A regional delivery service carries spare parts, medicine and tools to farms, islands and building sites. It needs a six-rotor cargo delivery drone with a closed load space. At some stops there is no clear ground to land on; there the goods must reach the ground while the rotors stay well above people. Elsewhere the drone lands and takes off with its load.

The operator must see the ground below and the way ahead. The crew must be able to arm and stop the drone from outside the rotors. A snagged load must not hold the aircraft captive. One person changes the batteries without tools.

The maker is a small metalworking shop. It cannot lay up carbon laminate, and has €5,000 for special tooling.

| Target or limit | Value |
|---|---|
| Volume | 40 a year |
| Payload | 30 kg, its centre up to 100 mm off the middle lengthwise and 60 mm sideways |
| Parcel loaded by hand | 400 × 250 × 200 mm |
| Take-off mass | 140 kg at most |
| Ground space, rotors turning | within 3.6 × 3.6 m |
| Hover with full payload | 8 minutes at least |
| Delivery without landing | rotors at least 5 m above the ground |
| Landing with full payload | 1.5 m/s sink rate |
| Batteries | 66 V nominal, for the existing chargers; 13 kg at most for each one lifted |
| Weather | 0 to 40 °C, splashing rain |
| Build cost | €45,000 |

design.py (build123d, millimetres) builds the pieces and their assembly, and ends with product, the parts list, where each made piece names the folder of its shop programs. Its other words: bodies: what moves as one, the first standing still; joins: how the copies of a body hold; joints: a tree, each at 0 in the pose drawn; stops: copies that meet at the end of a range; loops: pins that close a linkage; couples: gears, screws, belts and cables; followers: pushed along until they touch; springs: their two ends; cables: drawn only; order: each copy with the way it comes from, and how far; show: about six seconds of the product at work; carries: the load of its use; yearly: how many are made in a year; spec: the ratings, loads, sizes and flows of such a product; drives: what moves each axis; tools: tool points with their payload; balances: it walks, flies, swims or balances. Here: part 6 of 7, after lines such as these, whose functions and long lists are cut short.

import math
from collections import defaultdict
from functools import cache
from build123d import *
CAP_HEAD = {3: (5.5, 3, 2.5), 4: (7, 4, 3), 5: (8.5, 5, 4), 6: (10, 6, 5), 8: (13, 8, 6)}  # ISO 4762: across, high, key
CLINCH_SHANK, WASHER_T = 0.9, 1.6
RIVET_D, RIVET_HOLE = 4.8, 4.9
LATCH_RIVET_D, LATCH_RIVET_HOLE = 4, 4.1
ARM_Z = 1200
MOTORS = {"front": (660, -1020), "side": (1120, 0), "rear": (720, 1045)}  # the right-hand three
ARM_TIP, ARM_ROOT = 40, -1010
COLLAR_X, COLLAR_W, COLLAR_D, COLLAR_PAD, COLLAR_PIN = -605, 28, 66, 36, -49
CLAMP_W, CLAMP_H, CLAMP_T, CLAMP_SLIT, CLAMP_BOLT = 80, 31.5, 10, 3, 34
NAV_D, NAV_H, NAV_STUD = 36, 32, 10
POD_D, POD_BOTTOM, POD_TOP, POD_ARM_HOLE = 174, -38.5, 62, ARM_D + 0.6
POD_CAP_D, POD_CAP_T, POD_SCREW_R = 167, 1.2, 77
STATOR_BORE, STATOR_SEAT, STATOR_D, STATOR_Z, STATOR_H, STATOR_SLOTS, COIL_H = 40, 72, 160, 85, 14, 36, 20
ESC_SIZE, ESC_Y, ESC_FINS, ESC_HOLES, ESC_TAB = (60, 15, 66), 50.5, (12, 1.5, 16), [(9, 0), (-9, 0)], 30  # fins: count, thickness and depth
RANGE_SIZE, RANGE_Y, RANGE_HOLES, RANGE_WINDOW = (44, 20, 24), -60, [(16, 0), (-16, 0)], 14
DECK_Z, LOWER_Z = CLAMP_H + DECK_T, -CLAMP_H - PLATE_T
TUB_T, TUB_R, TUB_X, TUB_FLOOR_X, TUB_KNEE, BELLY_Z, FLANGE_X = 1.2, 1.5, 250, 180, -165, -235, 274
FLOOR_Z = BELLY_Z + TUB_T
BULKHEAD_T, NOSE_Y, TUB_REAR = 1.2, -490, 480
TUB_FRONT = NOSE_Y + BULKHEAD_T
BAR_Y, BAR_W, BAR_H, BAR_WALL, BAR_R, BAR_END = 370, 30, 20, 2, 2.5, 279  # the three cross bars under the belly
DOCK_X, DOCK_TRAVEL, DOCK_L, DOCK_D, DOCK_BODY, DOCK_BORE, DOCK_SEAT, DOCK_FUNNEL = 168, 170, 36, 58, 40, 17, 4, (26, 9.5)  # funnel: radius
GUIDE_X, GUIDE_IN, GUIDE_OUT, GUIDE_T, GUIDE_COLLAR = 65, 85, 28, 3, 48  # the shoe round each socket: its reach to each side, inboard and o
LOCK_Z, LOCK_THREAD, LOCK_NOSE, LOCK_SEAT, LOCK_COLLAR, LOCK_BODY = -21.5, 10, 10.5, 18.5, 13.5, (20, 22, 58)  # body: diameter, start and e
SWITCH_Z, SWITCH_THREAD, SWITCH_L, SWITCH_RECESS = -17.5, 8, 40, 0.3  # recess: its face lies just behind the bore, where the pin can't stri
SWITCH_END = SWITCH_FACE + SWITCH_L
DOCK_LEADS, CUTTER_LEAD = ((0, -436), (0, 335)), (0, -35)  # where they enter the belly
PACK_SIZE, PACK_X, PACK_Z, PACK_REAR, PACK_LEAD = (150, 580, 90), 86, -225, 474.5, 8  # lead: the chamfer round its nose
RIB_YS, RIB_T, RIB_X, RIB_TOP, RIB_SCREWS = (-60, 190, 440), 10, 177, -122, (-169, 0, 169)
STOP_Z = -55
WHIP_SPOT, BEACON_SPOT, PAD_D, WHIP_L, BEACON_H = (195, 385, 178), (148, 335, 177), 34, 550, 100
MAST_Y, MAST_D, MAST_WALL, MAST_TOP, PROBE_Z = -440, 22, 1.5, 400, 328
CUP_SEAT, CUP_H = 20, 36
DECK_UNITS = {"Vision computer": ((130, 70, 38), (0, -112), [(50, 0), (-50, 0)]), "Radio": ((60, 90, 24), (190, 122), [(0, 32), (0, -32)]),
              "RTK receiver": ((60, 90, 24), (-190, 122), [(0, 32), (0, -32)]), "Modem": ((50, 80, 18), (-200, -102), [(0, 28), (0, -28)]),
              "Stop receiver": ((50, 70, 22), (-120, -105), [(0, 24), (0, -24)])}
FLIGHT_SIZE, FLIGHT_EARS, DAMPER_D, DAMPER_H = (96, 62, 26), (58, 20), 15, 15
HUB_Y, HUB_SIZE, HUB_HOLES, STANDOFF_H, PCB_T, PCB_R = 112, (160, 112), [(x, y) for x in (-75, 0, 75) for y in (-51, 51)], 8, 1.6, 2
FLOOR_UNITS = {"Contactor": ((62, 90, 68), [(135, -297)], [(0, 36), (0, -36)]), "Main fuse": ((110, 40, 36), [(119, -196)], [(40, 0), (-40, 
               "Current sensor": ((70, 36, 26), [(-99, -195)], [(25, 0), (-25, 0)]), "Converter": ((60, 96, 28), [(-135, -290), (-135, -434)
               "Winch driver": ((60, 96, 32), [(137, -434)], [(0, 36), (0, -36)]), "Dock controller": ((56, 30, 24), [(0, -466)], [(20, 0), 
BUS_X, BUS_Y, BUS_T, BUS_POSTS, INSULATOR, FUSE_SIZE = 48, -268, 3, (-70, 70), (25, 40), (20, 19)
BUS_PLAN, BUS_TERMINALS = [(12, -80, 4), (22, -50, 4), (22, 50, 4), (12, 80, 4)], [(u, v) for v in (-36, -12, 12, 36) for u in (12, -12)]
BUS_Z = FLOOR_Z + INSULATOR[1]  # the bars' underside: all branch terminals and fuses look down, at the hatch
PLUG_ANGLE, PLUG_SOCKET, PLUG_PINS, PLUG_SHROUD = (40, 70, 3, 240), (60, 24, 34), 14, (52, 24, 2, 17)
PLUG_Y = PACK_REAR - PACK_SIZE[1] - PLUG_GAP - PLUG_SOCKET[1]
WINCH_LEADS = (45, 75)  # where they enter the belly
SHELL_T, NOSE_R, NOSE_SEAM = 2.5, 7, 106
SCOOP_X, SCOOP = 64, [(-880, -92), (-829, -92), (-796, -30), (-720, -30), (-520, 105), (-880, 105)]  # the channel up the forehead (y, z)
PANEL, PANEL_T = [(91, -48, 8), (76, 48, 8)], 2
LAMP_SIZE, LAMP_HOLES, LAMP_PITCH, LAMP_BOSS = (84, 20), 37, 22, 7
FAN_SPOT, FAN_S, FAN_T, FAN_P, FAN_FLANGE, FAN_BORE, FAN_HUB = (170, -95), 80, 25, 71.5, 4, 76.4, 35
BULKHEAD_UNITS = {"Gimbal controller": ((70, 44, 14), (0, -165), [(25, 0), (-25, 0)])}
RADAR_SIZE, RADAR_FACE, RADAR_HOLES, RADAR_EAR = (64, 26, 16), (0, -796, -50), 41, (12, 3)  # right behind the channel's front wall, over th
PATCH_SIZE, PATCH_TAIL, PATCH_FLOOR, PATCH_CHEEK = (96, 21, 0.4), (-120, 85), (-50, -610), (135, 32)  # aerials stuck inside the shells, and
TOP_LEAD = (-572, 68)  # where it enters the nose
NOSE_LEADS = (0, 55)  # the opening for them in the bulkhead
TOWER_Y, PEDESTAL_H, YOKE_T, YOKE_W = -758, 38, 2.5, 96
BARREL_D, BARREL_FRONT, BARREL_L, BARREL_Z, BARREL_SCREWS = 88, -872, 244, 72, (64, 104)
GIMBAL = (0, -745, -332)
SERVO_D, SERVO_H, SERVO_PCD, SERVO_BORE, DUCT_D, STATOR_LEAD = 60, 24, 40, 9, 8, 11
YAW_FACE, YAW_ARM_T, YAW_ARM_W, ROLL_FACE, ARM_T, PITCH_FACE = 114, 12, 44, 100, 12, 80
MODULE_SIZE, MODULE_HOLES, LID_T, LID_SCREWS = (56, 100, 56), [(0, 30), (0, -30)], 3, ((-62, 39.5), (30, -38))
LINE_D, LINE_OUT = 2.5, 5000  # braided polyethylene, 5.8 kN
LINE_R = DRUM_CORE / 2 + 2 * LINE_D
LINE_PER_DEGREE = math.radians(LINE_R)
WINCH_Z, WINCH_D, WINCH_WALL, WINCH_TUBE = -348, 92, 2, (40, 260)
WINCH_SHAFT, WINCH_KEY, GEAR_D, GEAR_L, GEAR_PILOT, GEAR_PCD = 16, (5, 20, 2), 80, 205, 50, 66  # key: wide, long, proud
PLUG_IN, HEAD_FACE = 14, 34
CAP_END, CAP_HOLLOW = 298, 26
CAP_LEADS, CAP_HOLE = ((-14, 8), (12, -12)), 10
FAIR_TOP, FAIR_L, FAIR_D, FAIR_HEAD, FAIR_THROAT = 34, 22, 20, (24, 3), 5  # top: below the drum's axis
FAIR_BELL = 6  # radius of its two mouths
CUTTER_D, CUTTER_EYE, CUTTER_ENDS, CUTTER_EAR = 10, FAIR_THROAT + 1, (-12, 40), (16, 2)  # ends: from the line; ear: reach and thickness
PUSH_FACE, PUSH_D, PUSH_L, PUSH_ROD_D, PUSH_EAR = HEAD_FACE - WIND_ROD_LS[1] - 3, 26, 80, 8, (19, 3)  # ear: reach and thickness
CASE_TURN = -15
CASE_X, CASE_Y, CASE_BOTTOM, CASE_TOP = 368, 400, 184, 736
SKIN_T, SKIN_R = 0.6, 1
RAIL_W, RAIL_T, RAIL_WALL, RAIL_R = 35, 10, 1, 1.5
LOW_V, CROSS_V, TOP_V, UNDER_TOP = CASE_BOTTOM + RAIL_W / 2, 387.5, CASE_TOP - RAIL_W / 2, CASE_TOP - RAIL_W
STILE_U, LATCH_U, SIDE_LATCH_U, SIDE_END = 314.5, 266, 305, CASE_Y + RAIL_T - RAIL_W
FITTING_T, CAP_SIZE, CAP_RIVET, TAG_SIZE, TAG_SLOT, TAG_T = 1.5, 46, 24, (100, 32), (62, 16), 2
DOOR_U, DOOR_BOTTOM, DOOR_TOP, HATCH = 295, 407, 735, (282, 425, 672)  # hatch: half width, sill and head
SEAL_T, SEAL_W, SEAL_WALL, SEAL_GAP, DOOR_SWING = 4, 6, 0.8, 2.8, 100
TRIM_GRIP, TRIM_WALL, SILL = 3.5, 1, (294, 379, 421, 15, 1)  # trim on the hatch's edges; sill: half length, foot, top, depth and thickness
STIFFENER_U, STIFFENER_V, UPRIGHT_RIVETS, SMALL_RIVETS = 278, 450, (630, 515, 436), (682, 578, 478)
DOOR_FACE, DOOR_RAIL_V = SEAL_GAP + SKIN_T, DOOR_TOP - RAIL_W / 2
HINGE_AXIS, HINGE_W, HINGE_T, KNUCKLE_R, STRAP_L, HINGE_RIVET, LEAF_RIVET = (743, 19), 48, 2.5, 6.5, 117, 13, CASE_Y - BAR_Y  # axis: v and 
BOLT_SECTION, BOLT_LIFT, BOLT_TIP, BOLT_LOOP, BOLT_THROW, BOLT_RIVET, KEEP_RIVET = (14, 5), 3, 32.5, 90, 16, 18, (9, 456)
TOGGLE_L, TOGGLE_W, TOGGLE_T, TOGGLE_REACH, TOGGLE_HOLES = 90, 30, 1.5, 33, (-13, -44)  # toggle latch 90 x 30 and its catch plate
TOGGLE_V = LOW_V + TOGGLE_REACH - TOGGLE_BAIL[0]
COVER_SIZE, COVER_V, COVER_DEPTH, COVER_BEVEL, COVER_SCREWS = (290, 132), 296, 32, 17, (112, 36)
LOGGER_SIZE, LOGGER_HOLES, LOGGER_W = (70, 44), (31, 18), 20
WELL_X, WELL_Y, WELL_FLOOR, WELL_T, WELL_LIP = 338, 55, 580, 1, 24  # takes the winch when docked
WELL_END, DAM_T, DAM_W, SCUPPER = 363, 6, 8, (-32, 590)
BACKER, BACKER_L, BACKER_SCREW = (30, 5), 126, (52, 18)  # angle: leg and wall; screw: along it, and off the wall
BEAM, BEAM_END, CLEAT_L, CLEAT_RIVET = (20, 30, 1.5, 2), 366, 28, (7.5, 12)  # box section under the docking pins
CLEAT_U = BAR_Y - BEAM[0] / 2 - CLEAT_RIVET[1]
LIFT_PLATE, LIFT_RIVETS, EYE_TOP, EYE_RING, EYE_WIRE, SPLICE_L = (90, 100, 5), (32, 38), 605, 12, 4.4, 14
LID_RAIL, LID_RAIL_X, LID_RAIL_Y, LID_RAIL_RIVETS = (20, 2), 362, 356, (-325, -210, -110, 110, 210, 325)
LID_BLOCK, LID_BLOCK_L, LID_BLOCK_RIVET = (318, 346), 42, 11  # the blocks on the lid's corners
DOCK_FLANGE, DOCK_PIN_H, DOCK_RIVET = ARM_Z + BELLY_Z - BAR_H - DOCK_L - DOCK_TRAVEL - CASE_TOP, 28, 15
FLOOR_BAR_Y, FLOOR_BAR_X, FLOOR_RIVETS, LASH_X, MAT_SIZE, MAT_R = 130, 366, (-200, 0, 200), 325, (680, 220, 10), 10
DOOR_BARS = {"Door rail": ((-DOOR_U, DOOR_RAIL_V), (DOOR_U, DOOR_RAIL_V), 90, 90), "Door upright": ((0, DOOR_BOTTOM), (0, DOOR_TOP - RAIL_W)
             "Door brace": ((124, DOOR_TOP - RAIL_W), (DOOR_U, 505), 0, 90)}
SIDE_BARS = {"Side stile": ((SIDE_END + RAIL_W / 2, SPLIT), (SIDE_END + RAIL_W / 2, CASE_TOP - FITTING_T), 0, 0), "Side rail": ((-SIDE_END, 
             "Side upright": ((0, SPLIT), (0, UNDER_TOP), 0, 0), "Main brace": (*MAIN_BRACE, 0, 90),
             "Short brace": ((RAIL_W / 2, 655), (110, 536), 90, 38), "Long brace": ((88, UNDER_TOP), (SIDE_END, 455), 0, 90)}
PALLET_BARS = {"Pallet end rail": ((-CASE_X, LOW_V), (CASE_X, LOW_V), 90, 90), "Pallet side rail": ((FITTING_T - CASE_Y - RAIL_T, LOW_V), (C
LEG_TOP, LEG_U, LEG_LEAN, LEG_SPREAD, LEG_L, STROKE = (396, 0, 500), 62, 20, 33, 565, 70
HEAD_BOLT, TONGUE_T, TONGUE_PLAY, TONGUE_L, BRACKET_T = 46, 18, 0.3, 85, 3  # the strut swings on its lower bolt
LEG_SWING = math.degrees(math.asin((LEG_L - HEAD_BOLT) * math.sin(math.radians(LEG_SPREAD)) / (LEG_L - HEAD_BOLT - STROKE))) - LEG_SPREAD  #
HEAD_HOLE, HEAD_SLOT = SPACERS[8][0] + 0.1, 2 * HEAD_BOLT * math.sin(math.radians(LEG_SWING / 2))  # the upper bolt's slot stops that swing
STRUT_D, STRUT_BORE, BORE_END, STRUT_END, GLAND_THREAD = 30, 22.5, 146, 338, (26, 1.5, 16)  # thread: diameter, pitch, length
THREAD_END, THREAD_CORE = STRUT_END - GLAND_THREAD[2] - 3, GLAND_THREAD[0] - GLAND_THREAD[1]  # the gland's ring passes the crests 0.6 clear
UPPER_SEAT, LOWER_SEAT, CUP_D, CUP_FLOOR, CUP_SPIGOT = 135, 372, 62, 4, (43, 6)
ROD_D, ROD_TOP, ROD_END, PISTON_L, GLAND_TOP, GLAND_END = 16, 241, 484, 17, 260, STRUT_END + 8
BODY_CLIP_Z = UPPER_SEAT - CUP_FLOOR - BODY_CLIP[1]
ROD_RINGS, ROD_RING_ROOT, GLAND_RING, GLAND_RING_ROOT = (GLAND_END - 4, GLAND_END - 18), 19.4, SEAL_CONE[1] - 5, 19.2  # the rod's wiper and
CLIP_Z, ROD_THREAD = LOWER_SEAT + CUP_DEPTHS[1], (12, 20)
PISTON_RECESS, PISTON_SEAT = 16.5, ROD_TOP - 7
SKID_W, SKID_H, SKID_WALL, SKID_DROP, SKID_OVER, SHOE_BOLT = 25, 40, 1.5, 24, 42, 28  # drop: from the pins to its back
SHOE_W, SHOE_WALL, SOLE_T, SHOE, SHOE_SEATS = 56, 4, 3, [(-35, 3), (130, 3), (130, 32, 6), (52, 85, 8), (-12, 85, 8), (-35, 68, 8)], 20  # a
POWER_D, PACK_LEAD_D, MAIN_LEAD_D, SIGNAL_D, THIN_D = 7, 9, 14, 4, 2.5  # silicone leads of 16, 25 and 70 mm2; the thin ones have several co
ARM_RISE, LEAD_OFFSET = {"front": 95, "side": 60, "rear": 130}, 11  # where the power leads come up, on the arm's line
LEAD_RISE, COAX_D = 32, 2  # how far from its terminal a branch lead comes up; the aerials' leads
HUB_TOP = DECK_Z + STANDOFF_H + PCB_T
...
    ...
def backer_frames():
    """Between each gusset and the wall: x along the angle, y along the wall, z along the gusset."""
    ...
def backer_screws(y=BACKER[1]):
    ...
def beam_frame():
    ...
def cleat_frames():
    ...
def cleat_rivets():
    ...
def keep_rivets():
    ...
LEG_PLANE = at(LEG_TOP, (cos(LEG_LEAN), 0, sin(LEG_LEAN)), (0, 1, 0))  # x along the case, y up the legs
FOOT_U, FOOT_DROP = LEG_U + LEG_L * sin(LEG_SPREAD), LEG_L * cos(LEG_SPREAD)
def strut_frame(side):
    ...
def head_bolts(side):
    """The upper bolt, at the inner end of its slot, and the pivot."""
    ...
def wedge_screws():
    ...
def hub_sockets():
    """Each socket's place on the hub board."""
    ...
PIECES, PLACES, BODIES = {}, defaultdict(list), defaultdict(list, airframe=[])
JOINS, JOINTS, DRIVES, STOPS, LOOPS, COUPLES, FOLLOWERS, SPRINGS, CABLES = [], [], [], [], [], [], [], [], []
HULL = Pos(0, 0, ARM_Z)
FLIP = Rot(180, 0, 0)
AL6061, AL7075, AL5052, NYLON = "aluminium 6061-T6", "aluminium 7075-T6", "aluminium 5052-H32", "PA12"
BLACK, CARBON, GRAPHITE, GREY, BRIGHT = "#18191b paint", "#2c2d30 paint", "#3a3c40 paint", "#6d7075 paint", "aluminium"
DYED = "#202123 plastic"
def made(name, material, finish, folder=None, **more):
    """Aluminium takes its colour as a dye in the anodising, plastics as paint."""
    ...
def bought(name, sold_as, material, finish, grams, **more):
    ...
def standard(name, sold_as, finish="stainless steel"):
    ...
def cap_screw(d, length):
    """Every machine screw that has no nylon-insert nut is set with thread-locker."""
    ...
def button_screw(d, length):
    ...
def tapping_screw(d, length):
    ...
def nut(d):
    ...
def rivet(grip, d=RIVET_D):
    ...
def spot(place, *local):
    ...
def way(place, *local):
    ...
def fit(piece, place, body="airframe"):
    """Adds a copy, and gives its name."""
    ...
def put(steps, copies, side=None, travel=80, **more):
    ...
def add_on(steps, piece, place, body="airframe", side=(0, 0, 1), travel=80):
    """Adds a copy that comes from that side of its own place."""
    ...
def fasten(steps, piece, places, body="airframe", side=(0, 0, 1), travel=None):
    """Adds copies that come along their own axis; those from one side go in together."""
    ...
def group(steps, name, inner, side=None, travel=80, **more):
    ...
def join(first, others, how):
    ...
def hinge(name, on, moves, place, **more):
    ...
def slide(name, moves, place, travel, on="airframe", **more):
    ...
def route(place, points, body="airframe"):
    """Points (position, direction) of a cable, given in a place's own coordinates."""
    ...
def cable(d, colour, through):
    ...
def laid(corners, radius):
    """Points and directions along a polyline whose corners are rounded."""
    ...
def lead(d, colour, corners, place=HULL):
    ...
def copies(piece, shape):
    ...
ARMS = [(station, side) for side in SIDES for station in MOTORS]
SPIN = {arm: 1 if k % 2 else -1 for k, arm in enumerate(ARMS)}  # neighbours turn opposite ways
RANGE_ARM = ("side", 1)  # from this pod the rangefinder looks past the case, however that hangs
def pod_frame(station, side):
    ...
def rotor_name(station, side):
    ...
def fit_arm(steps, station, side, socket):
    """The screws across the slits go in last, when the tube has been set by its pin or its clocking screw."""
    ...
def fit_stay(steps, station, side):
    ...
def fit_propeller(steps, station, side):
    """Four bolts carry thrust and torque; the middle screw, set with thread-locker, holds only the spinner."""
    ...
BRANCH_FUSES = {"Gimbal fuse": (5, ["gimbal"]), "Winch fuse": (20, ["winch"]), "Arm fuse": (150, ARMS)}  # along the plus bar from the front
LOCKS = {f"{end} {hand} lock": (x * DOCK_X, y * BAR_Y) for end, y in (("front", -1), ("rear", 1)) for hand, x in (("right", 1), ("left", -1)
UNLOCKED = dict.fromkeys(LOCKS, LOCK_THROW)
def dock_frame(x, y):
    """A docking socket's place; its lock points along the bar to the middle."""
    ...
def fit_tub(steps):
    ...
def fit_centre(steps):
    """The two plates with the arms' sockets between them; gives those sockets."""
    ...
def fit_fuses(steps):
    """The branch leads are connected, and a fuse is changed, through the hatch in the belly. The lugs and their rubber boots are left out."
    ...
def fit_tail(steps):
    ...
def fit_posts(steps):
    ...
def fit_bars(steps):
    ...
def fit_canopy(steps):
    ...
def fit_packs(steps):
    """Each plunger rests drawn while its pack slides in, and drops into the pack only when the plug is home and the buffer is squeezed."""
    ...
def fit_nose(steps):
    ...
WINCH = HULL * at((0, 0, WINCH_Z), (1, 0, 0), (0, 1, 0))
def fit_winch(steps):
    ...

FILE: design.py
CASE = Rot(0, 0, CASE_TURN)
for name in (*BARS, "Floor bar"):
    made(name, AL6061, GRAPHITE)
for name in ("Front skin", "Rear skin", "Side skin", "Door skin", "Lid", "Floor pan", "Winch well", "Leg gusset"):
    made(name, AL5052, CARBON)
made("Corner band", AL5052, GRAPHITE)
for name in ("Corner cap", "Strap loop"):
    made(name, AL5052, BRIGHT)
made("Lifting plate", AL6061, BRIGHT)
made("Lid rail", AL6061, BRIGHT)
made("Lid block", AL6061, BRIGHT)
made("Docking pin", AL7075, BRIGHT)
for name in ("Lid beam", "Beam cleat", "Leg backer", "Door stiffener"):
    made(name, AL6061, BRIGHT)
made("Well dam", "foam", "black")
made("Floor mat", "foam", "dark grey")
made("Hatch sill", AL5052, BRIGHT)
bought("Door seal", "self-adhesive hollow EPDM sponge seal 6 x 4, 1780 long, joined to a ring", "rubber", "black", 14)
bought("Long trim", "EPDM edge trim 4.5 x 2.6 for 0.6 sheet, self-adhesive, 548 long", "rubber", "black", 6)
bought("Short trim", "EPDM edge trim 4.5 x 2.6 for 0.6 sheet, self-adhesive, 231 long", "rubber", "black", 2.5)
made("Logger cover", NYLON, CARBON)
made("Logger board", "FR4", "green plastic")
SWIVEL, STRAP_HINGE, SLIDE_BOLT = "ball-bearing swivel eye M8, 3 kN, stainless", "strap torque hinge 48 wide, 1.5 N m, with a stop at 100 degrees, stainless", "slide bolt 14 x 5 with pull loop, throw 16, ball detent at both ends, aluminium"
BOLTS = ("right bolt", "left bolt")
TOGGLE = "toggle latch 90 x 30, strip bail, zinc steel, 1000 N"
bought("Swivel stud", SWIVEL, "stainless steel", "stainless steel", 38, threads=[male(8, (0, 0, 0), (0, 0, -18))])
bought("Swivel eye", SWIVEL, "stainless steel", "stainless steel", 20)
bought("Hinge leaf", STRAP_HINGE, "stainless steel", "stainless steel", 75)
bought("Hinge strap", STRAP_HINGE, "stainless steel", "stainless steel", 95)
bought("Bolt guide", SLIDE_BOLT, "aluminium", BRIGHT, 24)
bought("Bolt slide", SLIDE_BOLT, "aluminium", BRIGHT, 38)
bought("Bolt keep", "keep for slide bolt 14 x 5, aluminium", "aluminium", BRIGHT, 45)
for name, grams in (("Toggle base", 16.2), ("Toggle lever", 22.3), ("Toggle bail", 7.6)):
    bought(name, TOGGLE, "zinc steel", "zinc steel", grams)
bought("Toggle catch", "catch plate for toggle latch 90, 30 wide, zinc steel, 1500 N", "zinc steel", "zinc steel", 8)
bought("Crush sleeve", "spacer sleeve 10 x 6.4 x 9, aluminium", "aluminium", BRIGHT, 1.1)
bought("Lashing ring", "ring nut M6, eye 16, stainless", "stainless steel", "stainless steel", 28, threads=[female(6, (0, 0, 0), (0, 0, 11))])


def fit_bars_on(steps, wall, names, rivets=(), behind=lambda u, v: 0, body="case", shift=0):
    """Each bar gets its own rivets before the next is laid on. Bars off the centre line come in pairs; the left one is turned over."""
    for name in names:
        (u0, _), (u1, _) = BARS[name][:2]
        frame = Pos(shift, 0, 0) * bar_frame(name)
        paired = u0 + u1 > 0 and name not in ("Short brace", "Long brace")
        for place in [frame, Pos(0, 0, RAIL_T) * Rot(0, 180, 0) * frame][:1 + paired]:
            put(steps, fit(name, wall * place, body), way(wall), 30)
            set_rivets(steps, through_bars(wall, [r for r in rivets if on_bar(name, place, r)], behind), body)


def under(rivets, thickness):
    """The rivets whose heads lie on a fitting of that thickness."""
    return [r for r in rivets if r[2] == thickness]


def fit_loops(steps, wall, rivets, body="case"):
    for loop in under(rivets, TAG_T):
        add_on(steps, "Strap loop", wall * Pos(*loop[:2], RAIL_T), body, travel=20)
        set_rivets(steps, through_bars(wall, [loop]), body)


def toggle_frames(wall, u):
    return [wall * at((s * u, TOGGLE_V, RAIL_T), x=(0, -1, 0)) for s in SIDES]


def fit_toggles(steps, wall, u):
    """The levers cover their rivets, so these are set from behind, while the wall lies on the bench."""
    for place in toggle_frames(wall, u):
        put(steps, [fit(name, place, "case") for name in ("Toggle base", "Toggle lever", "Toggle bail")], way(place), 30)
        set_rivets(steps, [(place * Pos(x, 0, -RAIL_T - SKIN_T) * FLIP, SKIN_T + RAIL_T + TOGGLE_T, LATCH_RIVET_D) for x in TOGGLE_HOLES])


def set_rivets(steps, rivets, body="case"):
    """Rivets given as (place, grip, diameter); those of one size and one side go in together."""
    sizes = defaultdict(list)
    for place, grip, d in rivets:
        sizes[rivet(grip, d)].append(place)
    for name, places in sizes.items():
        fasten(steps, name, places, body)


def riveted(*fittings):
    rivets = [(f"{name}-{k}", place.position) for name, places in PLACES.items() if name.startswith("Rivet") for k, place in enumerate(places, 1)]
    for name in fittings:
        for k, place in enumerate(PLACES[name], 1):
            near = place * Pos(0, 0, -HINGE_AXIS[1] - LEAF_RIVET) if name == "Hinge leaf" else place
            join(f"{name}-{k}", min(rivets, key=lambda r: (r[1] - near.position).length)[0], "stake")


def through_bars(wall, rivets, behind=lambda u, v: 0):
    return [(wall * Pos(u, v, RAIL_T + over), over + RAIL_T + SKIN_T + behind(u, v), d) for u, v, over, d in rivets]


def fit_cap(steps, x, y, z):
    inward = Vector(-math.copysign(1, x), 0, 0), Vector(0, -math.copysign(1, y), 0), Vector(0, 0, -1 if z == CASE_TOP else 1)
    first = inward[2] if inward[2].cross(inward[0]).dot(inward[1]) > 0 else inward[0]
    add_on(steps, "Corner cap", CASE * at((x, y, z), inward[1], first), "case", (-1, -1, -1), 30)


def rivet_fitting(steps, pending, place, reach):
    """Sets those of the pending rivets that lie within reach of a fitting's place."""
    mine = [r for r in pending if (r[0].position - place.position).length < reach]
    pending[:] = [r for r in pending if not any(r is other for other in mine)]
    set_rivets(steps, mine)


def fit_well(steps):
    well = CASE * Pos(0, 0, WELL_FLOOR + WELL_T)
    add_on(steps, "Winch well", CASE, "case")
    add_on(steps, "Lifting plate", well * Pos(0, 0, -WELL_T - LIFT_PLATE[2]), "case", BELLY_DOWN, 20)
    set_rivets(steps, [(well * Pos(x, y, 0), WELL_T + LIFT_PLATE[2], RIVET_D) for x, y in quad(*LIFT_RIVETS)])
    put(steps, [fit("Swivel stud", well, "case"), fit("Swivel eye", well, "hook")], (0, 0, 1), 190)
    fasten(steps, nut(8), [well * Pos(0, 0, -WELL_T - LIFT_PLATE[2]) * FLIP], "case", travel=25)
    hinge("swivel", "hook", "case", well, holds_by="load")  # it turns freely, until the winch's roller steers it
    for half in [CASE * turn for turn in HALF_TURNS]:
        for frame in backer_frames():
            inner, side = [], math.copysign(1, frame.position.Y)
            gusset = add_on(inner, "Leg gusset", half * at((0, side * (WELL_Y + FITTING_T / 2) + FITTING_T / 2, 0), (0, -1, 0), (1, 0, 0)), "case")
            add_on(inner, "Leg backer", half * frame, "case", (0, 1, 0), 30)
            fasten(inner, button_screw(6, 16), [half * frame * seat for seat in backer_screws()], "case")
            fasten(inner, nut(6), [half * frame * seat * FLIP for seat in backer_screws(-FITTING_T)], "case", travel=15)
            group(steps, gusset.lower(), inner, way(half, 1, 0, 0), 210)
            set_rivets(steps, [(half * seat, FITTING_T + WELL_T, RIVET_D) for seat in gusset_rivets(side)])


def fit_side_wall(steps, half):
    """The screws of the legs' wedges clamp it to the well's gussets."""
    wall, inner, rivets = half * SIDE_WALL, [], side_rivets()
    flat = [r for r in under(rivets, 0) if abs(r[0]) != CLEAT_U]
    skin = add_on(inner, "Side skin", half, "case")
    fit_bars_on(inner, wall, SIDE_BARS, flat)
    fit_bars_on(inner, wall, ["Latch bar"], flat, shift=SIDE_LATCH_U - LATCH_U)
    fit_loops(inner, wall, rivets)
    fit_toggles(inner, wall, SIDE_LATCH_U)
    join(skin, add_on(inner, "Well dam", wall * Pos(0, 0, -SKIN_T - DAM_T), "case", BELLY_DOWN, 90), "glue")
    group(steps, skin.lower(), inner, way(wall), 90)
    put(steps, [fit(name, half, "case") for name in ("Front wedge", "Rear wedge")], way(wall), 30)
    fasten(steps, button_screw(6, 16), [wall * Pos(u, v, -SKIN_T - BACKER[1]) * FLIP for u, v in wedge_screws()], "case")


def fit_bolts(steps, wall):
    for name, side in zip(BOLTS, SIDES):
        place = wall * Pos(side * LATCH_U, CROSS_V, RAIL_T)
        put(steps, unit := [fit("Bolt guide", place, "case"), fit("Bolt slide", place, name)], way(wall), 30)
        slide(name, name, place * at((0, 0, 5), (0, -1, 0)), BOLT_THROW, "case", holds_by=unit)
        set_rivets(steps, through_bars(wall, [r for r in bolt_rivets() if r[0] * side > 0], lambda u, v: SILL[4]))


def fit_end_wall(steps, half, front):
    """The stiles follow when the wall stands, for their rivets also pass through the side skins' flanges."""
    wall, inner, rivets = half * END_WALL, [], under(end_rivets(), 0)
    skin = add_on(inner, "Front skin" if front else "Rear skin", half, "case")
    if front:
        add_on(inner, "Hatch sill", wall * Pos(0, 0, -SKIN_T), "case", BELLY_DOWN, 70)
        middle = (HATCH[1] + HATCH[2]) / 2
        for name, u, v, turn in (("Long trim", 0, HATCH[1], 0), ("Long trim", 0, HATCH[2], 180), ("Short trim", HATCH[0], middle, 90), ("Short trim", -HATCH[0], middle, -90)):
            join(skin, add_on(inner, name, wall * Pos(u, v, -SKIN_T / 2) * Rot(0, 0, turn), "case", (0, 1, 0), 10), "glue")
    fit_bars_on(inner, wall, ["Crossbar"], rivets if front else rivets + bolt_rivets(0), lambda u, v: SILL[4] * front)
    fit_bars_on(inner, wall, ["Latch bar"], rivets)
    if front:
        fit_bolts(inner, wall)
    else:
        fit_bars_on(inner, wall, DOOR_BARS, under(door_rivets(False), 0))
        fit_loops(inner, wall, door_rivets(False))
    fit_toggles(inner, wall, LATCH_U)
    group(steps, skin.lower(), inner, way(wall), 80)
    fit_bars_on(steps, wall, ["Stile"], rivets, lambda u, v: SKIN_T)


def fit_walls(steps):
    """Each wall is riveted up flat, and every part gets its rivets before the next comes. The seams of the lid, the well and the corners are bedded in sealant, which is left out."""
    halves, pending = [CASE * turn for turn in HALF_TURNS], []
    fit_well(steps)
    for half in halves:
        fit_side_wall(steps, half)
        pending += through_bars(half * END_WALL, [r for r in under(end_rivets(), FITTING_T) if r[3] == RIVET_D], lambda u, v: SKIN_T)
        pending += through_bars(half * SIDE_WALL, [r for r in under(side_rivets(), FITTING_T) if r[3] == RIVET_D])
    cleats = [r for half in halves for r in through_bars(half * SIDE_WALL, [r for r in side_rivets() if abs(r[0]) == CLEAT_U], lambda u, v: LID_RAIL[1])]
    for half in halves:
        inner = []
        beam = add_on(inner, "Lid beam", half * beam_frame(), "case")
        for frame in cleat_frames():
            add_on(inner, "Beam cleat", half * frame, "case", (0, 1, 0), 20)
            set_rivets(inner, [(half * frame * seat, LID_RAIL[1] + BEAM[2], RIVET_D) for seat in cleat_rivets()])
        group(steps, beam.lower(), inner, (0, 0, 1), 50)
        rivet_fitting(steps, cleats, half * beam_frame(), CASE_X + BAR_W)
        fit_end_wall(steps, half, half is halves[0])
    add_on(steps, "Lid", CASE, "case", travel=20)
    on_lid = [(half * Pos(x, y, CASE_TOP + over * (over != HINGE_T)), over * (over != HINGE_T), below) for half in halves for x, y, over, below in lid_rivets() if over != HINGE_T or half is halves[1]]
    lid_set = lambda thickness: [(place, over + SKIN_T + below, RIVET_D) for place, over, below in on_lid if over == thickness]
    set_rivets(steps, lid_set(0))
    rails, blocks, pins = lid_set(LID_RAIL[1]), lid_set(RAIL_T), lid_set(DOCK_FLANGE)
    pending += lid_set(FITTING_T)
    for half in halves:
        add_on(steps, "Lid rail", place := half * Pos(LID_RAIL_X, 0, CASE_TOP) * Rot(0, 0, 90), "case", travel=30)
        rivet_fitting(steps, rails, place, LID_RAIL_Y)
    for x, y in quad(*LID_BLOCK):
        add_on(steps, "Lid block", place := CASE * Pos(x, y, CASE_TOP), "case", travel=20)
        rivet_fitting(steps, blocks, place, LID_BLOCK_L)
    for x, y in quad(DOCK_X, BAR_Y):
        add_on(steps, "Docking pin", place := CASE * Pos(x, y, CASE_TOP), "case", travel=20)
        rivet_fitting(steps, pins, place, DOCK_D)
    for half, sense in zip(halves, SIDES):
        for side in SIDES:
            x, y, upright = side * (CASE_X + RAIL_T), -CASE_Y - RAIL_T, bar_frame("Corner bar")
            put(steps, fit("Corner bar", half * END_WALL * (upright if side > 0 else Pos(0, 0, RAIL_T) * Rot(0, 180, 0) * upright), "case"), way(half * END_WALL), 30)
            fit_cap(steps, sense * x, sense * y, CASE_TOP)
            rivet_fitting(steps, pending, half * Pos(x, y, CASE_TOP), CAP_SIZE)
            add_on(steps, "Corner band", place := half * at((x, y, CROSS_V), (0, 0, -side), (-side, 0, 0)), "case", (-1, -1, 0), 30)
            rivet_fitting(steps, pending, place, 2 * CAP_SIZE)


def fit_logger(steps):
    cover, inner = CASE * END_WALL * Pos(0, COVER_V, 0), []
    add_on(inner, "Logger cover", cover, "case")
    add_on(inner, "Logger board", cover * Pos(0, 0, LOGGER_W) * FLIP, "case", travel=40)
    fasten(inner, tapping_screw(2.2, 6.5), [cover * Pos(u, v, LOGGER_W - PCB_T) * FLIP for u, v in quad(*LOGGER_HOLES)], "case")
    group(steps, "logger", inner, way(cover), 30)
    fasten(steps, tapping_screw(4.2, 13), [cover * Pos(u, v, -SKIN_T) * FLIP for u, v in quad(*COVER_SCREWS)], "case")


def fit_pallet(steps):
    inner, floor, caps, catches = [], CASE * Pos(0, 0, CASE_BOTTOM + SKIN_T), [], []
    pan = add_on(inner, "Floor pan", CASE, "case")
    for y in (FLOOR_BAR_Y, -FLOOR_BAR_Y):
        bar_steps = []
        add_on(bar_steps, "Floor bar", floor * Pos(0, y, 0), "case")
        fasten(bar_steps, "Crush sleeve", [floor * Pos(s * LASH_X, y, 0) for s in SIDES], "case", BELLY_DOWN, 20)
        group(inner, f"floor bar {y}", bar_steps, (0, 0, 1), 50)
        set_rivets(inner, [(floor * Pos(x, y, RAIL_T), RAIL_T + SKIN_T, RIVET_D) for x in FLOOR_RIVETS])
    fasten(inner, "Lashing ring", [floor * Pos(x, y, RAIL_T) for x, y in quad(LASH_X, FLOOR_BAR_Y)], "case", travel=40)
    fasten(inner, button_screw(6, 20), [floor * Pos(x, y, -SKIN_T) * FLIP for x, y in quad(LASH_X, FLOOR_BAR_Y)], "case")
    for turn in HALF_TURNS:
        for (wall, spots), rail, u in zip(pallet_walls(), PALLET_BARS, (LATCH_U, SIDE_LATCH_U)):
            wall = CASE * turn * wall
            fit_bars_on(inner, wall, [rail], under(spots, 0))
            catches += through_bars(wall, [r for r in spots if r[3] == LATCH_RIVET_D])
            caps += through_bars(wall, [r for r in under(spots, FITTING_T) if r[3] == RIVET_D])
            for place in toggle_frames(wall, u):  # each catch is hung in its latch, and riveted from outside when the floor is up behind it
                put(steps, fit("Toggle catch", place * Pos(TOGGLE_V - LOW_V, 0, 0), "case"), path=[[0, 0, 4], [-25 * c for c in way(place)]])
    caps += [(floor * Pos(x, y, -SKIN_T - FITTING_T) * FLIP, SKIN_T + FITTING_T, RIVET_D) for x, y in quad(CASE_X + RAIL_T - CAP_RIVET, CASE_Y + RAIL_T - CAP_RIVET)]
    for x, y in quad(CASE_X + RAIL_T, CASE_Y + RAIL_T):
        fit_cap(inner, x, y, CASE_BOTTOM)
        rivet_fitting(inner, caps, CASE * Pos(x, y, CASE_BOTTOM), CAP_SIZE)
    join(pan, fasten(inner, "Floor mat", [floor * Pos(0, 2 * k * FLOOR_BAR_Y, 0) for k in (-1, 0, 1)], "case", travel=50), "glue")
    group(steps, "pallet", inner, BELLY_DOWN, 60)
    set_rivets(steps, catches)


def fit_door(steps):
    """The two hinges hold 3 N m against the door's 1.7, so it stays where it is put; the bolts stay drawn until they are pushed home.
    The case docks either way round. Docked with the door toward the tail it opens fully; toward the nose, the gimbal leaves it 65 degrees."""
    front, inner, rivets = CASE * END_WALL, [], door_rivets()
    face = front * Pos(0, 0, DOOR_FACE)
    skin = add_on(inner, "Door skin", front * Pos(0, 0, SEAL_GAP), "door")
    join(skin, add_on(inner, "Door stiffener", front * Pos(0, STIFFENER_V, SEAL_GAP) * FLIP, "door", travel=60), "glue")
    fit_bars_on(inner, face, DOOR_BARS, under(rivets, 0), lambda u, v: LID_RAIL[1] * (v == UPRIGHT_RIVETS[-1]), "door")
    fit_loops(inner, face, rivets, "door")
    for side in SIDES:
        add_on(inner, "Bolt keep", face * Pos(side * LATCH_U, KEEP_RIVET[1], 0), "door", travel=20)
        set_rivets(inner, [(face * Pos(u, v, 3), 3 + SKIN_T, LATCH_RIVET_D) for u, v in keep_rivets() if u * side > 0], "door")
        axis = front * Pos(side * LATCH_U, *HINGE_AXIS)
        put(inner, pair := [fit("Hinge strap", axis, "door"), fit("Hinge leaf", axis, "case")], way(front), 70)
        set_rivets(inner, through_bars(face, [r for r in under(rivets, HINGE_T) if r[0] * side > 0]), "door")
    join(skin, add_on(inner, "Door seal", front * Pos(0, 0, SEAL_GAP - SEAL_T), "door", BELLY_DOWN, 60), "glue")
    group(steps, "door", inner, way(front), 70, aside={copy: [0, 0, -BOLT_THROW] for name in BOLTS for copy in BODIES[name]})
    set_rivets(steps, [(CASE * Pos(x, y, CASE_TOP + over), over + SKIN_T + below, RIVET_D) for x, y, over, below in lid_rivets() if over == HINGE_T])
    hinge("door", "case", "door", front * at((0, *HINGE_AXIS), (-1, 0, 0)), range=[0, DOOR_SWING], after=dict.fromkeys(BOLTS, BOLT_THROW), holds_by=pair)
    STOPS.append({"joint": "door", "at": DOOR_SWING, "between": pair})


made("Front wedge", AL6061, BLACK)
made("Rear wedge", AL6061, BLACK)
made("Leg bracket", AL7075, BRIGHT)
made("Strut body", AL7075, GREY, threads=[female(GLAND_THREAD[0], (0, 0, STRUT_END), (0, 0, THREAD_END), GLAND_THREAD[1])])
made("Strut gland", "acetal (POM)", "black plastic", threads=[male(GLAND_THREAD[0], (0, 0, STRUT_END - 3), (0, 0, STRUT_END - GLAND_THREAD[2]), GLAND_THREAD[1])])
made("Strut rod", AL7075, BRIGHT, threads=[male(ROD_THREAD[0], (0, 0, ROD_END + 3), (0, 0, ROD_END + ROD_THREAD[1]))])
made("Foot eye", AL6061, BRIGHT, threads=[female(ROD_THREAD[0], (0, 0, ROD_END), (0, 0, ROD_END + ROD_THREAD[1] + 3))])
for name in ("Strut piston", "Upper cup", "Lower cup"):
    made(name, "acetal (POM)", "black plastic")
made("Strut spring", "spring steel", "#2a2926 paint")
made("Bump stop", "rubber", "black")
made("Foot pin", "stainless steel 303", "stainless steel")
made("Skid", AL6061, GREY)
made("Front shoe", NYLON, GRAPHITE)
made("Rear shoe", NYLON, GRAPHITE)
made("Sole", NYLON, DYED)
made("Pivot sleeve", "stainless steel 304", "stainless steel")
made("Strut orifice", AL6061, BRIGHT)
standard("Gland ring", "ORING 19x2", "black")
standard("Wiper ring", "ORING 16x2", "black")
made("Skid spacer", AL6061, BRIGHT)
standard("Pin clip", "DIN6799 8")
bought("Rod circlip", "shaft circlip DIN 471 16 x 1, groove 15.2 x 1.1", "spring steel", "blackened steel", 0.756, flexible=True)
bought("Body circlip", "shaft circlip DIN 471 30 x 1.5, groove 28.6 x 1.6", "spring steel", "blackened steel", 3.2, flexible=True)


def fit_strut(steps, frame, side, leg, body):
    """It is filled with 31 ml of shock oil, ISO VG 15, standing on its head, and the gland is screwed in with the rod fully out.
    Upright, the oil stands at the orifice. The rod takes 14 of the 18 ml of air over it, so the strut reaches its bump stop at about 8 bar."""
    inner, rod_steps, down, up = [], [], (0, 0, 1), (0, 0, -1)
    barrel = add_on(inner, "Strut body", frame, leg)
    join(barrel, add_on(inner, "Strut orifice", frame, leg, down, 210), "glue")
    gland = add_on(rod_steps, "Strut gland", frame, leg)
    for z in reversed(ROD_RINGS):
        add_on(rod_steps, "Wiper ring", frame * Pos(0, 0, z), leg, down, 30)
    add_on(rod_steps, "Gland ring", frame * Pos(0, 0, GLAND_RING), leg, up, 70)
    rod = add_on(rod_steps, "Strut rod", frame, body, down, 200)
    piston = add_on(rod_steps, "Strut piston", frame * Rot(0, 0, 90), body, up, 100)
    add_on(rod_steps, "Washer M8", frame * Pos(0, 0, PISTON_SEAT) * FLIP, body, travel=20)
    fasten(rod_steps, cap_screw(8, 20), [frame * Pos(0, 0, PISTON_SEAT - WASHER_T) * FLIP], body)
    group(inner, f"{body} and gland", rod_steps, way(frame), 220)
    add_on(inner, "Body circlip", frame * Pos(0, 0, BODY_CLIP_Z), leg, up, 160)
    add_on(inner, "Upper cup", frame * Pos(0, 0, UPPER_SEAT), leg, down, 430)
    spring = add_on(inner, "Strut spring", frame * Pos(0, 0, UPPER_SEAT), leg, down, 380)
    bump = add_on(inner, "Bump stop", frame * Pos(0, 0, GLAND_END + STROKE), body, down, 160)
    join(rod, bump, "press")
    add_on(inner, "Lower cup", frame * Pos(0, 0, LOWER_SEAT), body, down, 150)
    add_on(inner, "Rod circlip", frame * Pos(0, 0, CLIP_Z), body, down, 140)
    add_on(inner, "Foot eye", frame, body, down, 30)
    sleeves = fasten(inner, "Pivot sleeve", [frame * at((-TONGUE_T / 2, y, z), (1, 0, 0)) for y, z in ((side * HEAD_SLOT / 2, 0), (0, HEAD_BOLT))], "case", travel=30)
    group(steps, body, inner, way(frame, 1, 0, 0), 60)
    hinge(leg, "case", leg, frame * at((0, 0, HEAD_BOLT), (side, 0, 0)), range=[0, LEG_SWING])
    slide(body, body, frame * at((0, 0, GLAND_END), up), STROKE, leg)
    STOPS.extend([*[{"joint": leg, "at": end, "between": [barrel, sleeves[0]]} for end in (0, LEG_SWING)],
                  {"joint": body, "at": 0, "between": [piston, gland]}, {"joint": body, "at": STROKE, "between": [bump, gland]}])
    SPRINGS.append({"copy": spring, "from": [leg, spot(frame, 0, 0, UPPER_SEAT)], "to": [body, spot(frame, 0, 0, LOWER_SEAT)]})


def fit_legs(steps):
    for turn, hand, ends in zip(HALF_TURNS, ("right", "left"), (("front", "rear"), ("rear", "front"))):
        plane, skid, rods = CASE * turn * LEG_PLANE, f"{hand} skid", dict(zip((-1, 1), [f"{end} {hand} rod" for end in ends]))
        for side, body in rods.items():
            fit_strut(steps, plane * strut_frame(side), side, body.replace("rod", "leg"), body)
        add_on(steps, "Leg bracket", plane * Pos(0, 0, TONGUE_T / 2), "case", travel=30)
        fasten(steps, button_screw(8, 30), [plane * Pos(u, p, TONGUE_T / 2 + BRACKET_T) for s in SIDES for u, p in head_bolts(s)], "case")
        pins, inner = plane * Pos(0, -FOOT_DROP, 0), []
        add_on(inner, "Skid", pins, skid)
        fasten(inner, "Skid spacer", [pins * Pos(s * (FOOT_U + SHOE_BOLT), -6, SKID_WALL - SKID_W / 2) for s in SIDES], skid, (0, 1, 0), 40)
        for side, name in ((-1, "Front shoe"), (1, "Rear shoe")):
            ground = CASE * turn * Pos(*spot(LEG_PLANE, side * FOOT_U, -FOOT_DROP, 0)[:2], 0) * Rot(0, 0, 90)
            shoe = add_on(inner, name, ground, skid, (side, 0, 0), 100)
            join(shoe, add_on(inner, "Sole", ground * Pos(side * (SHOE[0][0] + SHOE[1][0]) / 2, 0, 0), skid, BELLY_DOWN, 10), "glue")
            fasten(inner, button_screw(5, 50), [pins * Pos(side * (FOOT_U + SHOE_BOLT), -6, SHOE_SEATS)], skid, travel=70)
            fasten(inner, nut(5), [pins * Pos(side * (FOOT_U + SHOE_BOLT), -6, -SHOE_SEATS) * FLIP], skid, travel=25)
        group(steps, skid, inner, way(plane, 0, -1, 0), 80)
        for side, body in rods.items():
            add_on(steps, "Foot pin", pins * Pos(side * FOOT_U, 0, 0), body, travel=60)
            add_on(steps, "Pin clip", pins * Pos(side * FOOT_U, 0, -SKID_W / 2 - 1.2) * Rot(0, 0, 90 - 90 * side), body, (-1, 0, 0), 50)
        hinge(skid, rods[-1], skid, pins * Pos(-FOOT_U, 0, 0))
        LOOPS.append({"between": [skid, rods[1]], "at": spot(pins, FOOT_U, 0, 0), "axis": way(pins)})

def from_hub(socket, z):
    x, y = hub_sockets()[socket]
    return [(x, HUB_Y + y, HUB_TOP), (x, HUB_Y + y, z)]


def unit_top(name, x=0, y=0, which=0):
    size, spots, _ = {**FLOOR_UNITS, **DECK_UNITS}[name]
    cx, cy = spots[which] if name in FLOOR_UNITS else spots
    return (cx + x, cy + y, (FLOOR_Z if name in FLOOR_UNITS else DECK_Z) + size[2])


def arch(start, end, z):
    return [start, (*start[:2], z), (*end[:2], z), end]


def terminal(pole, load, level):
    """A load's lead leaves its fuse under the plus bar, or its screw under the minus bar, and rises beside that bar to a level."""
    k = [name for _, loads in BRANCH_FUSES.values() for name in loads].index(load)
    (x, y), out, z = bus_terminals(pole)[k], math.copysign(1, pole * BUS_TERMINALS[k][0]), BUS_Z - (FUSE_SIZE[1] - 1.4 if pole > 0 else CAP_HEAD[5][1] - 0.4)
    return [(x + out * CAP_HEAD[5][0] / 2, y, z), (x + out * LEAD_RISE, y, z), (x + out * LEAD_RISE, y, level)]


def lay_pod(station, side):
    """The leads turn out of the tube's end into the speed controller's side."""
    pod, side_x = HULL * pod_frame(station, side), ESC_SIZE[0] / 2
    lead(THIN_D, "yellow", [(side_x, ESC_Y, 24), (46, ESC_Y, 24), (46, 0, 14), (COLLAR_X, 0, 14), (COLLAR_X, 0, COLLAR_PAD - NAV_STUD)], pod)
    for x in (-24, 19.5, 25.5):  # the three phases
        lead(5, "black", [(x, ESC_Y + 4, CLAMP_H), (x, ESC_Y + 12, STATOR_Z - COIL_H / 2)], pod)
    if (station, side) == RANGE_ARM:
        top = POD_BOTTOM + POD_CAP_T + RANGE_SIZE[2]
        lead(THIN_D, "grey", [(-side_x, ESC_Y, -28), (-46, ESC_Y, -28), (-46, 20, -33), (-46, -20, -33), (-46, RANGE_Y, top - 8), (-RANGE_SIZE[0] / 2, RANGE_Y, top - 8)], pod)


def lay_power():
    bus_top, poles = BUS_Z + BUS_T, ((1, "red"), (-1, "black"))
    post = lambda pole, v: (pole * BUS_X, BUS_Y + v, bus_top + CAP_HEAD[6][1])
    stud = lambda y: (*unit_top("Contactor", 0, y)[:2], unit_top("Contactor")[2] + 10)
    for side in SIDES:
        socket = lambda pole: (side * PACK_X + pole * PLUG_PINS, PLUG_Y + 12, FLOOR_Z + socket_height() + PLUG_SOCKET[2] / 2)
        lead(PACK_LEAD_D, "red", arch(socket(1), unit_top("Main fuse", -40 + 6 * side), -128))
        lead(PACK_LEAD_D, "black", arch(socket(-1), unit_top("Current sensor", 20 + 6 * side), -138))
    lead(MAIN_LEAD_D, "red", arch(unit_top("Main fuse", 42), stud(14), -108))
    lead(MAIN_LEAD_D, "red", arch(stud(-14), post(1, BUS_POSTS[0]), -108))
    lead(MAIN_LEAD_D, "black", arch(unit_top("Current sensor", -27, -10), post(-1, BUS_POSTS[0]), -130))
    for which in (0, 1):  # from the tap fuses, ahead of the contactor
        lead(3, "red", arch(unit_top("Main fuse", 8 * which, -12), unit_top("Converter", 12, -30, which), -144 - 4 * which))
        lead(3, "black", arch((-BUS_X - 10, BUS_Y - 50 - 8 * which, bus_top), unit_top("Converter", 20, -15, which), -168 - 5 * which))
    for pole, colour in poles:
        for d, load, end, level in ((3, "gimbal", unit_top("Converter", -12, 20 + 8 * pole, 2), -170 + 4 * pole), (SIGNAL_D, "winch", unit_top("Winch driver", -18, 30 + 8 * pole), -156 + 3 * pole)):
            lead(d, colour, [*terminal(pole, load, level), (*end[:2], level), end])
    for k, (station, side) in enumerate(sorted(ARMS, key=lambda arm: -MOTORS[arm[0]][1])):
        pod, reach = pod_frame(station, side), math.hypot(*MOTORS[station])
        on_arm = lambda x, y, z: tuple(spot(pod, x, y, z))
        into_controller = lambda x, y, z, across, low: [on_arm(x, y, z), on_arm(x, across, low), on_arm(ESC_SIZE[0] / 2, across, low)]
        for pole, colour in poles:
            level, offset, rise = -58 - 10 * k + 2.5 * pole, pole * LEAD_OFFSET, ARM_RISE[station] - reach
            lead(POWER_D, colour, [*terminal(pole, (station, side), level), on_arm(rise, offset, level), on_arm(rise, offset, -6), *into_controller(58 - 2 * pole, offset, -6, ESC_Y - 2, -20 - 12 * pole)])
        top = from_hub(f"{station} {'right' if side > 0 else 'left'}", 62)
        x, y = top[0][0], HUB_Y + HUB_SIZE[1] / 2 + 28
        lead(THIN_D + 1, "blue", [*top, (x, y, 62), (x, y, 10), on_arm(ARM_ROOT - 42, side * LEAD_OFFSET, 10), *into_controller(50, side * LEAD_OFFSET, 10, ESC_Y - 2, 12)])
        lay_pod(station, side)
    for k, (y, (u, v)) in enumerate(zip(WINCH_LEADS, CAP_LEADS)):
        knee, start, cap = on_knee(y), unit_top("Winch driver", 20 - 10 * k, 30), Vector(CAP_END, u, WINCH_Z + v)
        level, bow = -165 + 12 * k, (20, 28)[k]  # the loops stay inside the opening of the case's lid
        inside = laid([start, (*start[:2], level), (206, -330, level), (206, -20, level), spot(knee, 0, 0, -34), spot(knee, 0, 0, 30)], 20)
        loop = [((CAP_END + bow, y - 35, WINCH_Z + 40), (0, -0.4, -1)), (cap + Vector(2, 0, 0), (-1, 0, 0)), ((WINCH_TUBE[0] + PLUG_IN + GEAR_L, cap.Y, cap.Z), (-1, 0, 0))]
        cable(6, "black", route(HULL, inside + loop))


def lay_dock():
    """The leads of the rear locks, the cutter and the level wind run over the ribs and drop between the packs."""
    over_ribs = RIB_TOP + 8
    for x, y in LOCKS.values():
        side, socket = math.copysign(1, x), dock_frame(x, y)
        start, end, level = unit_top("Dock controller", side * 2.2, 9 * (y < 0)), spot(socket * LOCK_AXIS, 0, 0, LOCK_BODY[2]), -190 if y < 0 else over_ribs
        hole, past = (side * 2.2, DOCK_LEADS[y > 0][1]), -math.copysign(GUIDE_OUT, x * y)
        lead(THIN_D, "black", [start, (*start[:2], level), (*hole, level), (*hole, end[2]), (end[0] - side * 40, *end[1:]), end])
        lead(THIN_D, "black", [(-SWITCH_END, 0, SWITCH_Z), (-SWITCH_END - 12, 0, SWITCH_Z), (-SWITCH_END - 12, past, SWITCH_Z), (40, past, LOCK_Z), (40, math.copysign(LOCK_BODY[0] / 2, past), LOCK_Z)], HULL * socket)
    x, y, under, on_winch = *CUTTER_LEAD, BELLY_Z - 30, HULL.inverse() * WINCH
    start, end, level = unit_top("Dock controller", 0, -8), spot(on_winch * CUTTER_AXIS, 0, 0, CUTTER_ENDS[1]), over_ribs + 5
    fixed = laid([start, (*start[:2], level), (x, y - 2, level), (x, y - 2, under), (-45, y - 2, under), (-45, y - 2, WINCH_Z + 30)], 8)
    cable(THIN_D, "red", [*route(HULL, fixed), *route(HULL, [((end[0] - 18, -10, end[2] + 16), (0, 0.6, -1)), (end, (1, 0, 0))], "level wind")])  # the loop lets the carriage travel
    start, end, level = unit_top("Winch driver", -22, -20), spot(on_winch * PUSH_AXIS, 0, 0, -PUSH_L), over_ribs + 11
    lead(THIN_D + 1, "grey", [start, (*start[:2], level), (x, -350, level), (x, y + 2, level), (x, y + 2, under - 8), (end[0] - 24, y + 2, under - 8), (end[0] - 24, *end[1:]), end])


def lay_signals():
    def to_belly(socket, trunk, level, end, d=SIGNAL_D, over=88):
        """Forward over the deck, down through both plates, and along the belly."""
        lead(d, "grey", [*from_hub(socket, over), (*trunk, over), (*trunk, level), (*end[:2], level), end])

    to_belly("supply A", (-38, -206), -140, unit_top("Converter", -10, 30, 0))
    to_belly("supply B", (-38, -232), -134, unit_top("Converter", -10, 30, 1))
    to_belly("belly sensors", (-22, -215), -146, unit_top("Current sensor", -4, 10), THIN_D)
    to_belly("contactor", (22, -208), -112, unit_top("Contactor", -18, 0), THIN_D)
    to_belly("winch", (38, -204), -106, unit_top("Winch driver", 0, -20), THIN_D, 94)
    for side, socket in zip(SIDES, ("right fan", "left fan")):
        to_belly(socket, (side * 24, -238), -44, (side * FAN_SPOT[0], TUB_FRONT + FAN_T / 2, FAN_SPOT[1] + FAN_S / 2), THIN_D, 82)
    to_belly("dock", (-22, -190), -124, unit_top("Dock controller", -18), SIGNAL_D, 78)
    flight = DECK_Z + DAMPER_H + FLIGHT_SIZE[2]
    for socket, end, z in (("vision", unit_top("Vision computer", 5, 20), 96), ("flight A", (30, 15, flight), 102), ("flight B", (14, 15, flight), 108), ("radio", unit_top("Radio", -15), 78),
                           ("receiver", unit_top("RTK receiver", 15), 78), ("modem", unit_top("Modem", 10), 78), ("arming", unit_top("Stop receiver", 0, 15), 84)):
        lead(SIGNAL_D, "grey", arch(from_hub(socket, z)[0], end, z))
    lead(SIGNAL_D, "blue", arch(unit_top("Vision computer", 55, 20), unit_top("Radio", -15, -25), 92))
    stud = lambda pad: (*pad[:2], pad[2] - 12)
    lead(SIGNAL_D, "grey", arch(from_hub("beacon", 0)[0], stud(BEACON_SPOT), 110))
    lead(SIGNAL_D, "black", arch(unit_top("Radio", 0, 30), stud(WHIP_SPOT), 100))
    start = from_hub("stop", 66)
    lead(SIGNAL_D, "red", [*start, (start[0][0], 250, 66), (start[0][0], 250, STOP_Z), (0, 400, STOP_Z), (0, TUB_REAR + BULKHEAD_T - 40, STOP_Z)])
    up_mast = lambda x, z: [(x * 30, -350, z), (x * 30, -350, 8), (x, MAST_Y, 8)]
    start = unit_top("RTK receiver", 0, -30)
    lead(SIGNAL_D, "black", [start, (*start[:2], 74), *up_mast(-2.5, 74), (-2.5, MAST_Y, MAST_TOP - CUP_SEAT + CUP_H - 14)])
    start = unit_top("RTK receiver", 12, -30)
    lead(THIN_D, "grey", [start, (*start[:2], 68), (-50, -350, 68), (-50, -350, 14), (0, MAST_Y + 3, 14), (0, MAST_Y + 3, MAST_TOP - CUP_SEAT + CUP_H - 14)])  # the compass
    lead(2, "grey", [*from_hub("probe", 100), *up_mast(2.5, 100), (2.5, MAST_Y, PROBE_Z - 12), (MAST_D / 2 - 3, MAST_Y, PROBE_Z)])


def lay_nose():
    level, face = NOSE_LEADS[1], face_frame()
    through = lambda x: [(x, -390, 84), (x, NOSE_Y + 30, level), (x, NOSE_Y - 30, level)]
    front = lambda name, x=0: (x, NOSE_Y - BULKHEAD_UNITS[name][0][2], BULKHEAD_UNITS[name][1][1])
    ahead = lambda p, by=22: (p[0], p[1] - by, p[2])
    radar, controller = lambda x, back=0: spot(radar_frame(), x, -5, -RADAR_SIZE[2] - back), front("Gimbal controller", 20)
    lead(SIGNAL_D, "grey", [*from_hub("nose", 92), *through(30), radar(26, 140), radar(26)])
    lead(THIN_D, "grey", [radar(18), radar(18, 60), ahead(controller, 90), controller])
    supply, inlet = unit_top("Converter", 0, -20, 2), front("Gimbal controller", 29)
    lead(5, "red", [supply, (*supply[:2], 46), (38, NOSE_Y + 8, 46), (38, NOSE_Y - 52, 46), ahead(inlet, 38), inlet])
    boards = [(frame * Pos(0, 0, -SHELL_T - LAMP_BOSS - PCB_T)) for frame in lamp_frames()]
    lead(SIGNAL_D, "grey", [radar(-24), radar(-24, 40), spot(boards[0], -22, 0, -70), spot(boards[0], -22, 0, 0)])
    for first, second in ((boards[0], boards[2]), (boards[2], boards[1])):
        lead(SIGNAL_D, "grey", [spot(first, 22, 0, 0), spot(first, 22, 0, -22), spot(second, -22, 0, -22), spot(second, -22, 0, 0)])
    onto = lambda name: [spot(patch_frames()[name], 0, 0, z) for z in (30, PATCH_SIZE[2])]
    from_unit = lambda name, y, z: [unit_top(name, 0, y), (*unit_top(name, 0, y)[:2], z)]
    lead(COAX_D, "black", [*from_unit("Stop receiver", 28, 100), *onto("tail")])
    lead(COAX_D, "black", [*from_unit("Stop receiver", -28, 84), *through(-46), *onto("floor")])
    lead(COAX_D, "black", [*from_unit("Modem", -30, 98), (22, -350, 98), *through(22), *onto("cheek")])
    computer = lambda x: [unit_top("Vision computer", x, -20), (x, unit_top("Vision computer", x, -20)[1], 90)]
    lead(SIGNAL_D, "blue", [*computer(-35), *through(-35), spot(face, 0, 0, -90), spot(face, 0, 0, PANEL_T - 40)])
    barrel_end, barrel_z = BARREL_FRONT + BARREL_L, SCOOP[2][1] + PEDESTAL_H + BARREL_Z
    lead(SIGNAL_D, "black", [*computer(-25), *through(-25)[:2], (0, NOSE_Y - 28, TOP_LEAD[1]), (0, TOP_LEAD[0] - 22, TOP_LEAD[1]), (0, barrel_end + 16, barrel_z - 12), (0, barrel_end, barrel_z - 12)])
    centre, start, (yaw_duct, roll_duct) = HULL * Pos(*GIMBAL), front("Gimbal controller"), duct_corners()
    over = (0, 0, start[2] - GIMBAL[2])
    lead(SIGNAL_D, "blue", [*computer(45), *through(45), (45, NOSE_Y - 70, level - 60), (10, NOSE_Y - 70, start[2]), front("Gimbal controller", 10)])
    cable(THIN_D, "black", [*route(centre, laid([Vector(start) - Vector(GIMBAL), over, (0, 0, mount_height())], 10)), *route(centre, laid(yaw_duct, 8), "yaw arm"), *route(centre, laid(roll_duct, 8), "roll arm"),
                            *route(centre, laid([(PITCH_FACE, 0, 0), (MODULE_SIZE[0] / 2, 0, 0)], 8), "camera")])
    beside = lambda corners, x=0, z=0: [Vector(p) + Vector(x, 0, z) for p in corners]
    down = lambda x, y=0: route(centre, laid(beside([Vector(start) - Vector(GIMBAL), (0, y, over[2]), (0, y, mount_height())], x), 10))
    to_roll = [*yaw_duct[:3], (0, yaw_duct[2][1], STATOR_LEAD), (0, ROLL_FACE + SERVO_H, STATOR_LEAD)]
    to_pitch = [*roll_duct[:3], (roll_duct[2][0], STATOR_LEAD, 0), (PITCH_FACE + SERVO_H, STATOR_LEAD, 0)]
    cable(THIN_D, "grey", down(-6, -STATOR_LEAD + 2))
    cable(THIN_D, "grey", [*down(-2.6), *route(centre, laid(beside(to_roll, -2.6)[:4], 8)[:-1] + laid(beside(to_roll, -2.6)[2:], 6)[1:], "yaw arm")])
    cable(THIN_D, "grey", [*down(2.6), *route(centre, laid(beside(yaw_duct, 2.6), 8), "yaw arm"),
                      *route(centre, laid(beside(to_pitch, z=2.6)[:4], 8)[:-1] + laid(beside(to_pitch, z=2.6)[2:], 6)[1:], "roll arm")])


def lay_line():
    """From the drum through the fairlead; its spliced eye lies round the swivel's ring, and stays 7 below the fairlead when docked."""
    down, up, round_ring = (0, 0, -1), (0, 0, 1), EYE_WIRE / 2 + LINE_D / 2
    drum = [((-LINE_R * cos(26), -LINE_R * sin(26), 0), (sin(26), -cos(26), 0)), ((-LINE_D / 2, -FAIR_TOP - FAIR_BELL, 0), (0, -1, 0)), ((0, -FAIR_TOP - FAIR_L, 0), (0, -1, 0))]
    eye = [((0, 0, SPLICE_L), down), ((0, round_ring, -EYE_WIRE / 2), down), ((0, 0, -EYE_WIRE / 2 - round_ring), (0, -1, 0)), ((0, -round_ring, -EYE_WIRE / 2), up), ((0, -LINE_D / 2, SPLICE_L), up)]
    cable(LINE_D, "light grey", [*route(WINCH, drum, "level wind"), *route(CASE * Pos(0, 0, EYE_TOP), eye, "hook")])


def fit_aircraft(steps):
    fit_tub(steps)
    sockets = fit_centre(steps)
    for arm in ARMS:
        fit_arm(steps, *arm, sockets[arm])
    fit_fuses(steps)
    fit_tail(steps)
    fit_nose(steps)
    fit_posts(steps)
    for arm in ARMS:
        fit_stay(steps, *arm)
    fit_bars(steps)
    fit_winch(steps)
    fit_canopy(steps)
    fit_packs(steps)
    for arm in ARMS:
        fit_propeller(steps, *arm)
    lay_power()
    lay_dock()
    lay_signals()
    lay_nose()


def fit_case(steps):
    inner = []
    fit_walls(inner)
    fit_logger(inner)
    fit_door(inner)
    fit_pallet(inner)
    fit_legs(inner)
    riveted("Docking pin", "Hinge leaf", "Hinge strap", "Bolt guide", "Strap loop")
    group(steps, "case", inner, BELLY_DOWN, 100)
    reach, guide = [-DOCK_TRAVEL, LINE_OUT], [0, 0, ARM_Z + WINCH_Z - FAIR_TOP - FAIR_L]
    JOINTS.append({"name": "hoist", "type": "cord", "on": "level wind", "moves": "hook", "at": guide, "axis": [0, 0, -1], "range": reach, "after": UNLOCKED})
    COUPLES.append({"follows": "hoist", "drive": "winch", "ratio": LINE_PER_DEGREE, "drum": "Winch drum-1"})
    FOLLOWERS.extend({"joint": "swivel", "between": pair, "pushed": True} for pair in (["Winch well-1", "Guide roller-1"], ["Docking pin-4", "Docking socket-1"]))
    STOPS.append({"joint": "hoist", "at": -DOCK_TRAVEL, "between": ["Docking socket-1", "Docking pin-4"]})
    lay_line()


def assembly_order():
    steps = []
    fit_aircraft(steps)
    fit_case(steps)
    return steps


def in_tree_order(joints, body="airframe"):
    return [j for joint in joints if joint["on"] == body for j in (joint, *in_tree_order(joints, joint["moves"]))]


def flying(turns, seconds=1.5, **more):
    return {"move": {**{rotor_name(*arm): 360 * turns * SPIN[arm] for arm in ARMS}, **{k.replace("_", " "): v for k, v in more.items()}}, "seconds": seconds, "steady": True}


ORDER = assembly_order()


if __name__ == "__main__":
    assembly = Compound(children=[
        *copies("Belly tub", make_belly_tub()),  # Belly tub
        *copies("Floor doubler", make_floor_doubler()),  # Floor doubler
        *copies("Vent plate", make_vent_plate()),  # Vent plate
        *copies("Grommet", make_grommet()),  # Grommet
        *copies("Contactor", make_contactor()),  # Contactor
        *copies("Main fuse", make_main_fuse()),  # Main fuse
        *copies("Current sensor", make_current_sensor()),  # Current sensor
        *copies("Converter", make_converter()),  # Converter
        *copies("Winch driver", make_winch_driver()),  # Winch driver
        *copies("Dock controller", make_dock_controller()),  # Dock controller
        *copies("Insulator", make_insulator()),  # Insulator
        *copies("Busbar", make_busbar()),  # Busbar
        *copies("Gimbal fuse", make_gimbal_fuse()),  # Gimbal fuse
        *copies("Winch fuse", make_winch_fuse()),  # Winch fuse
        *copies("Arm fuse", make_arm_fuse()),  # Arm fuse
        *copies("Fuse cover", make_fuse_cover()),  # Fuse cover
        *copies("Plug bracket", make_plug_bracket()),  # Plug bracket
        *copies("Battery socket", make_battery_socket()),  # Battery socket
        *copies("Pack buffer", make_pack_buffer()),  # Pack buffer
        *copies("Battery rib", make_battery_rib()),  # Battery rib
        *copies("Pack rail", make_pack_rail()),  # Pack rail
        *copies("Plunger block", make_plunger_block()),  # Plunger block
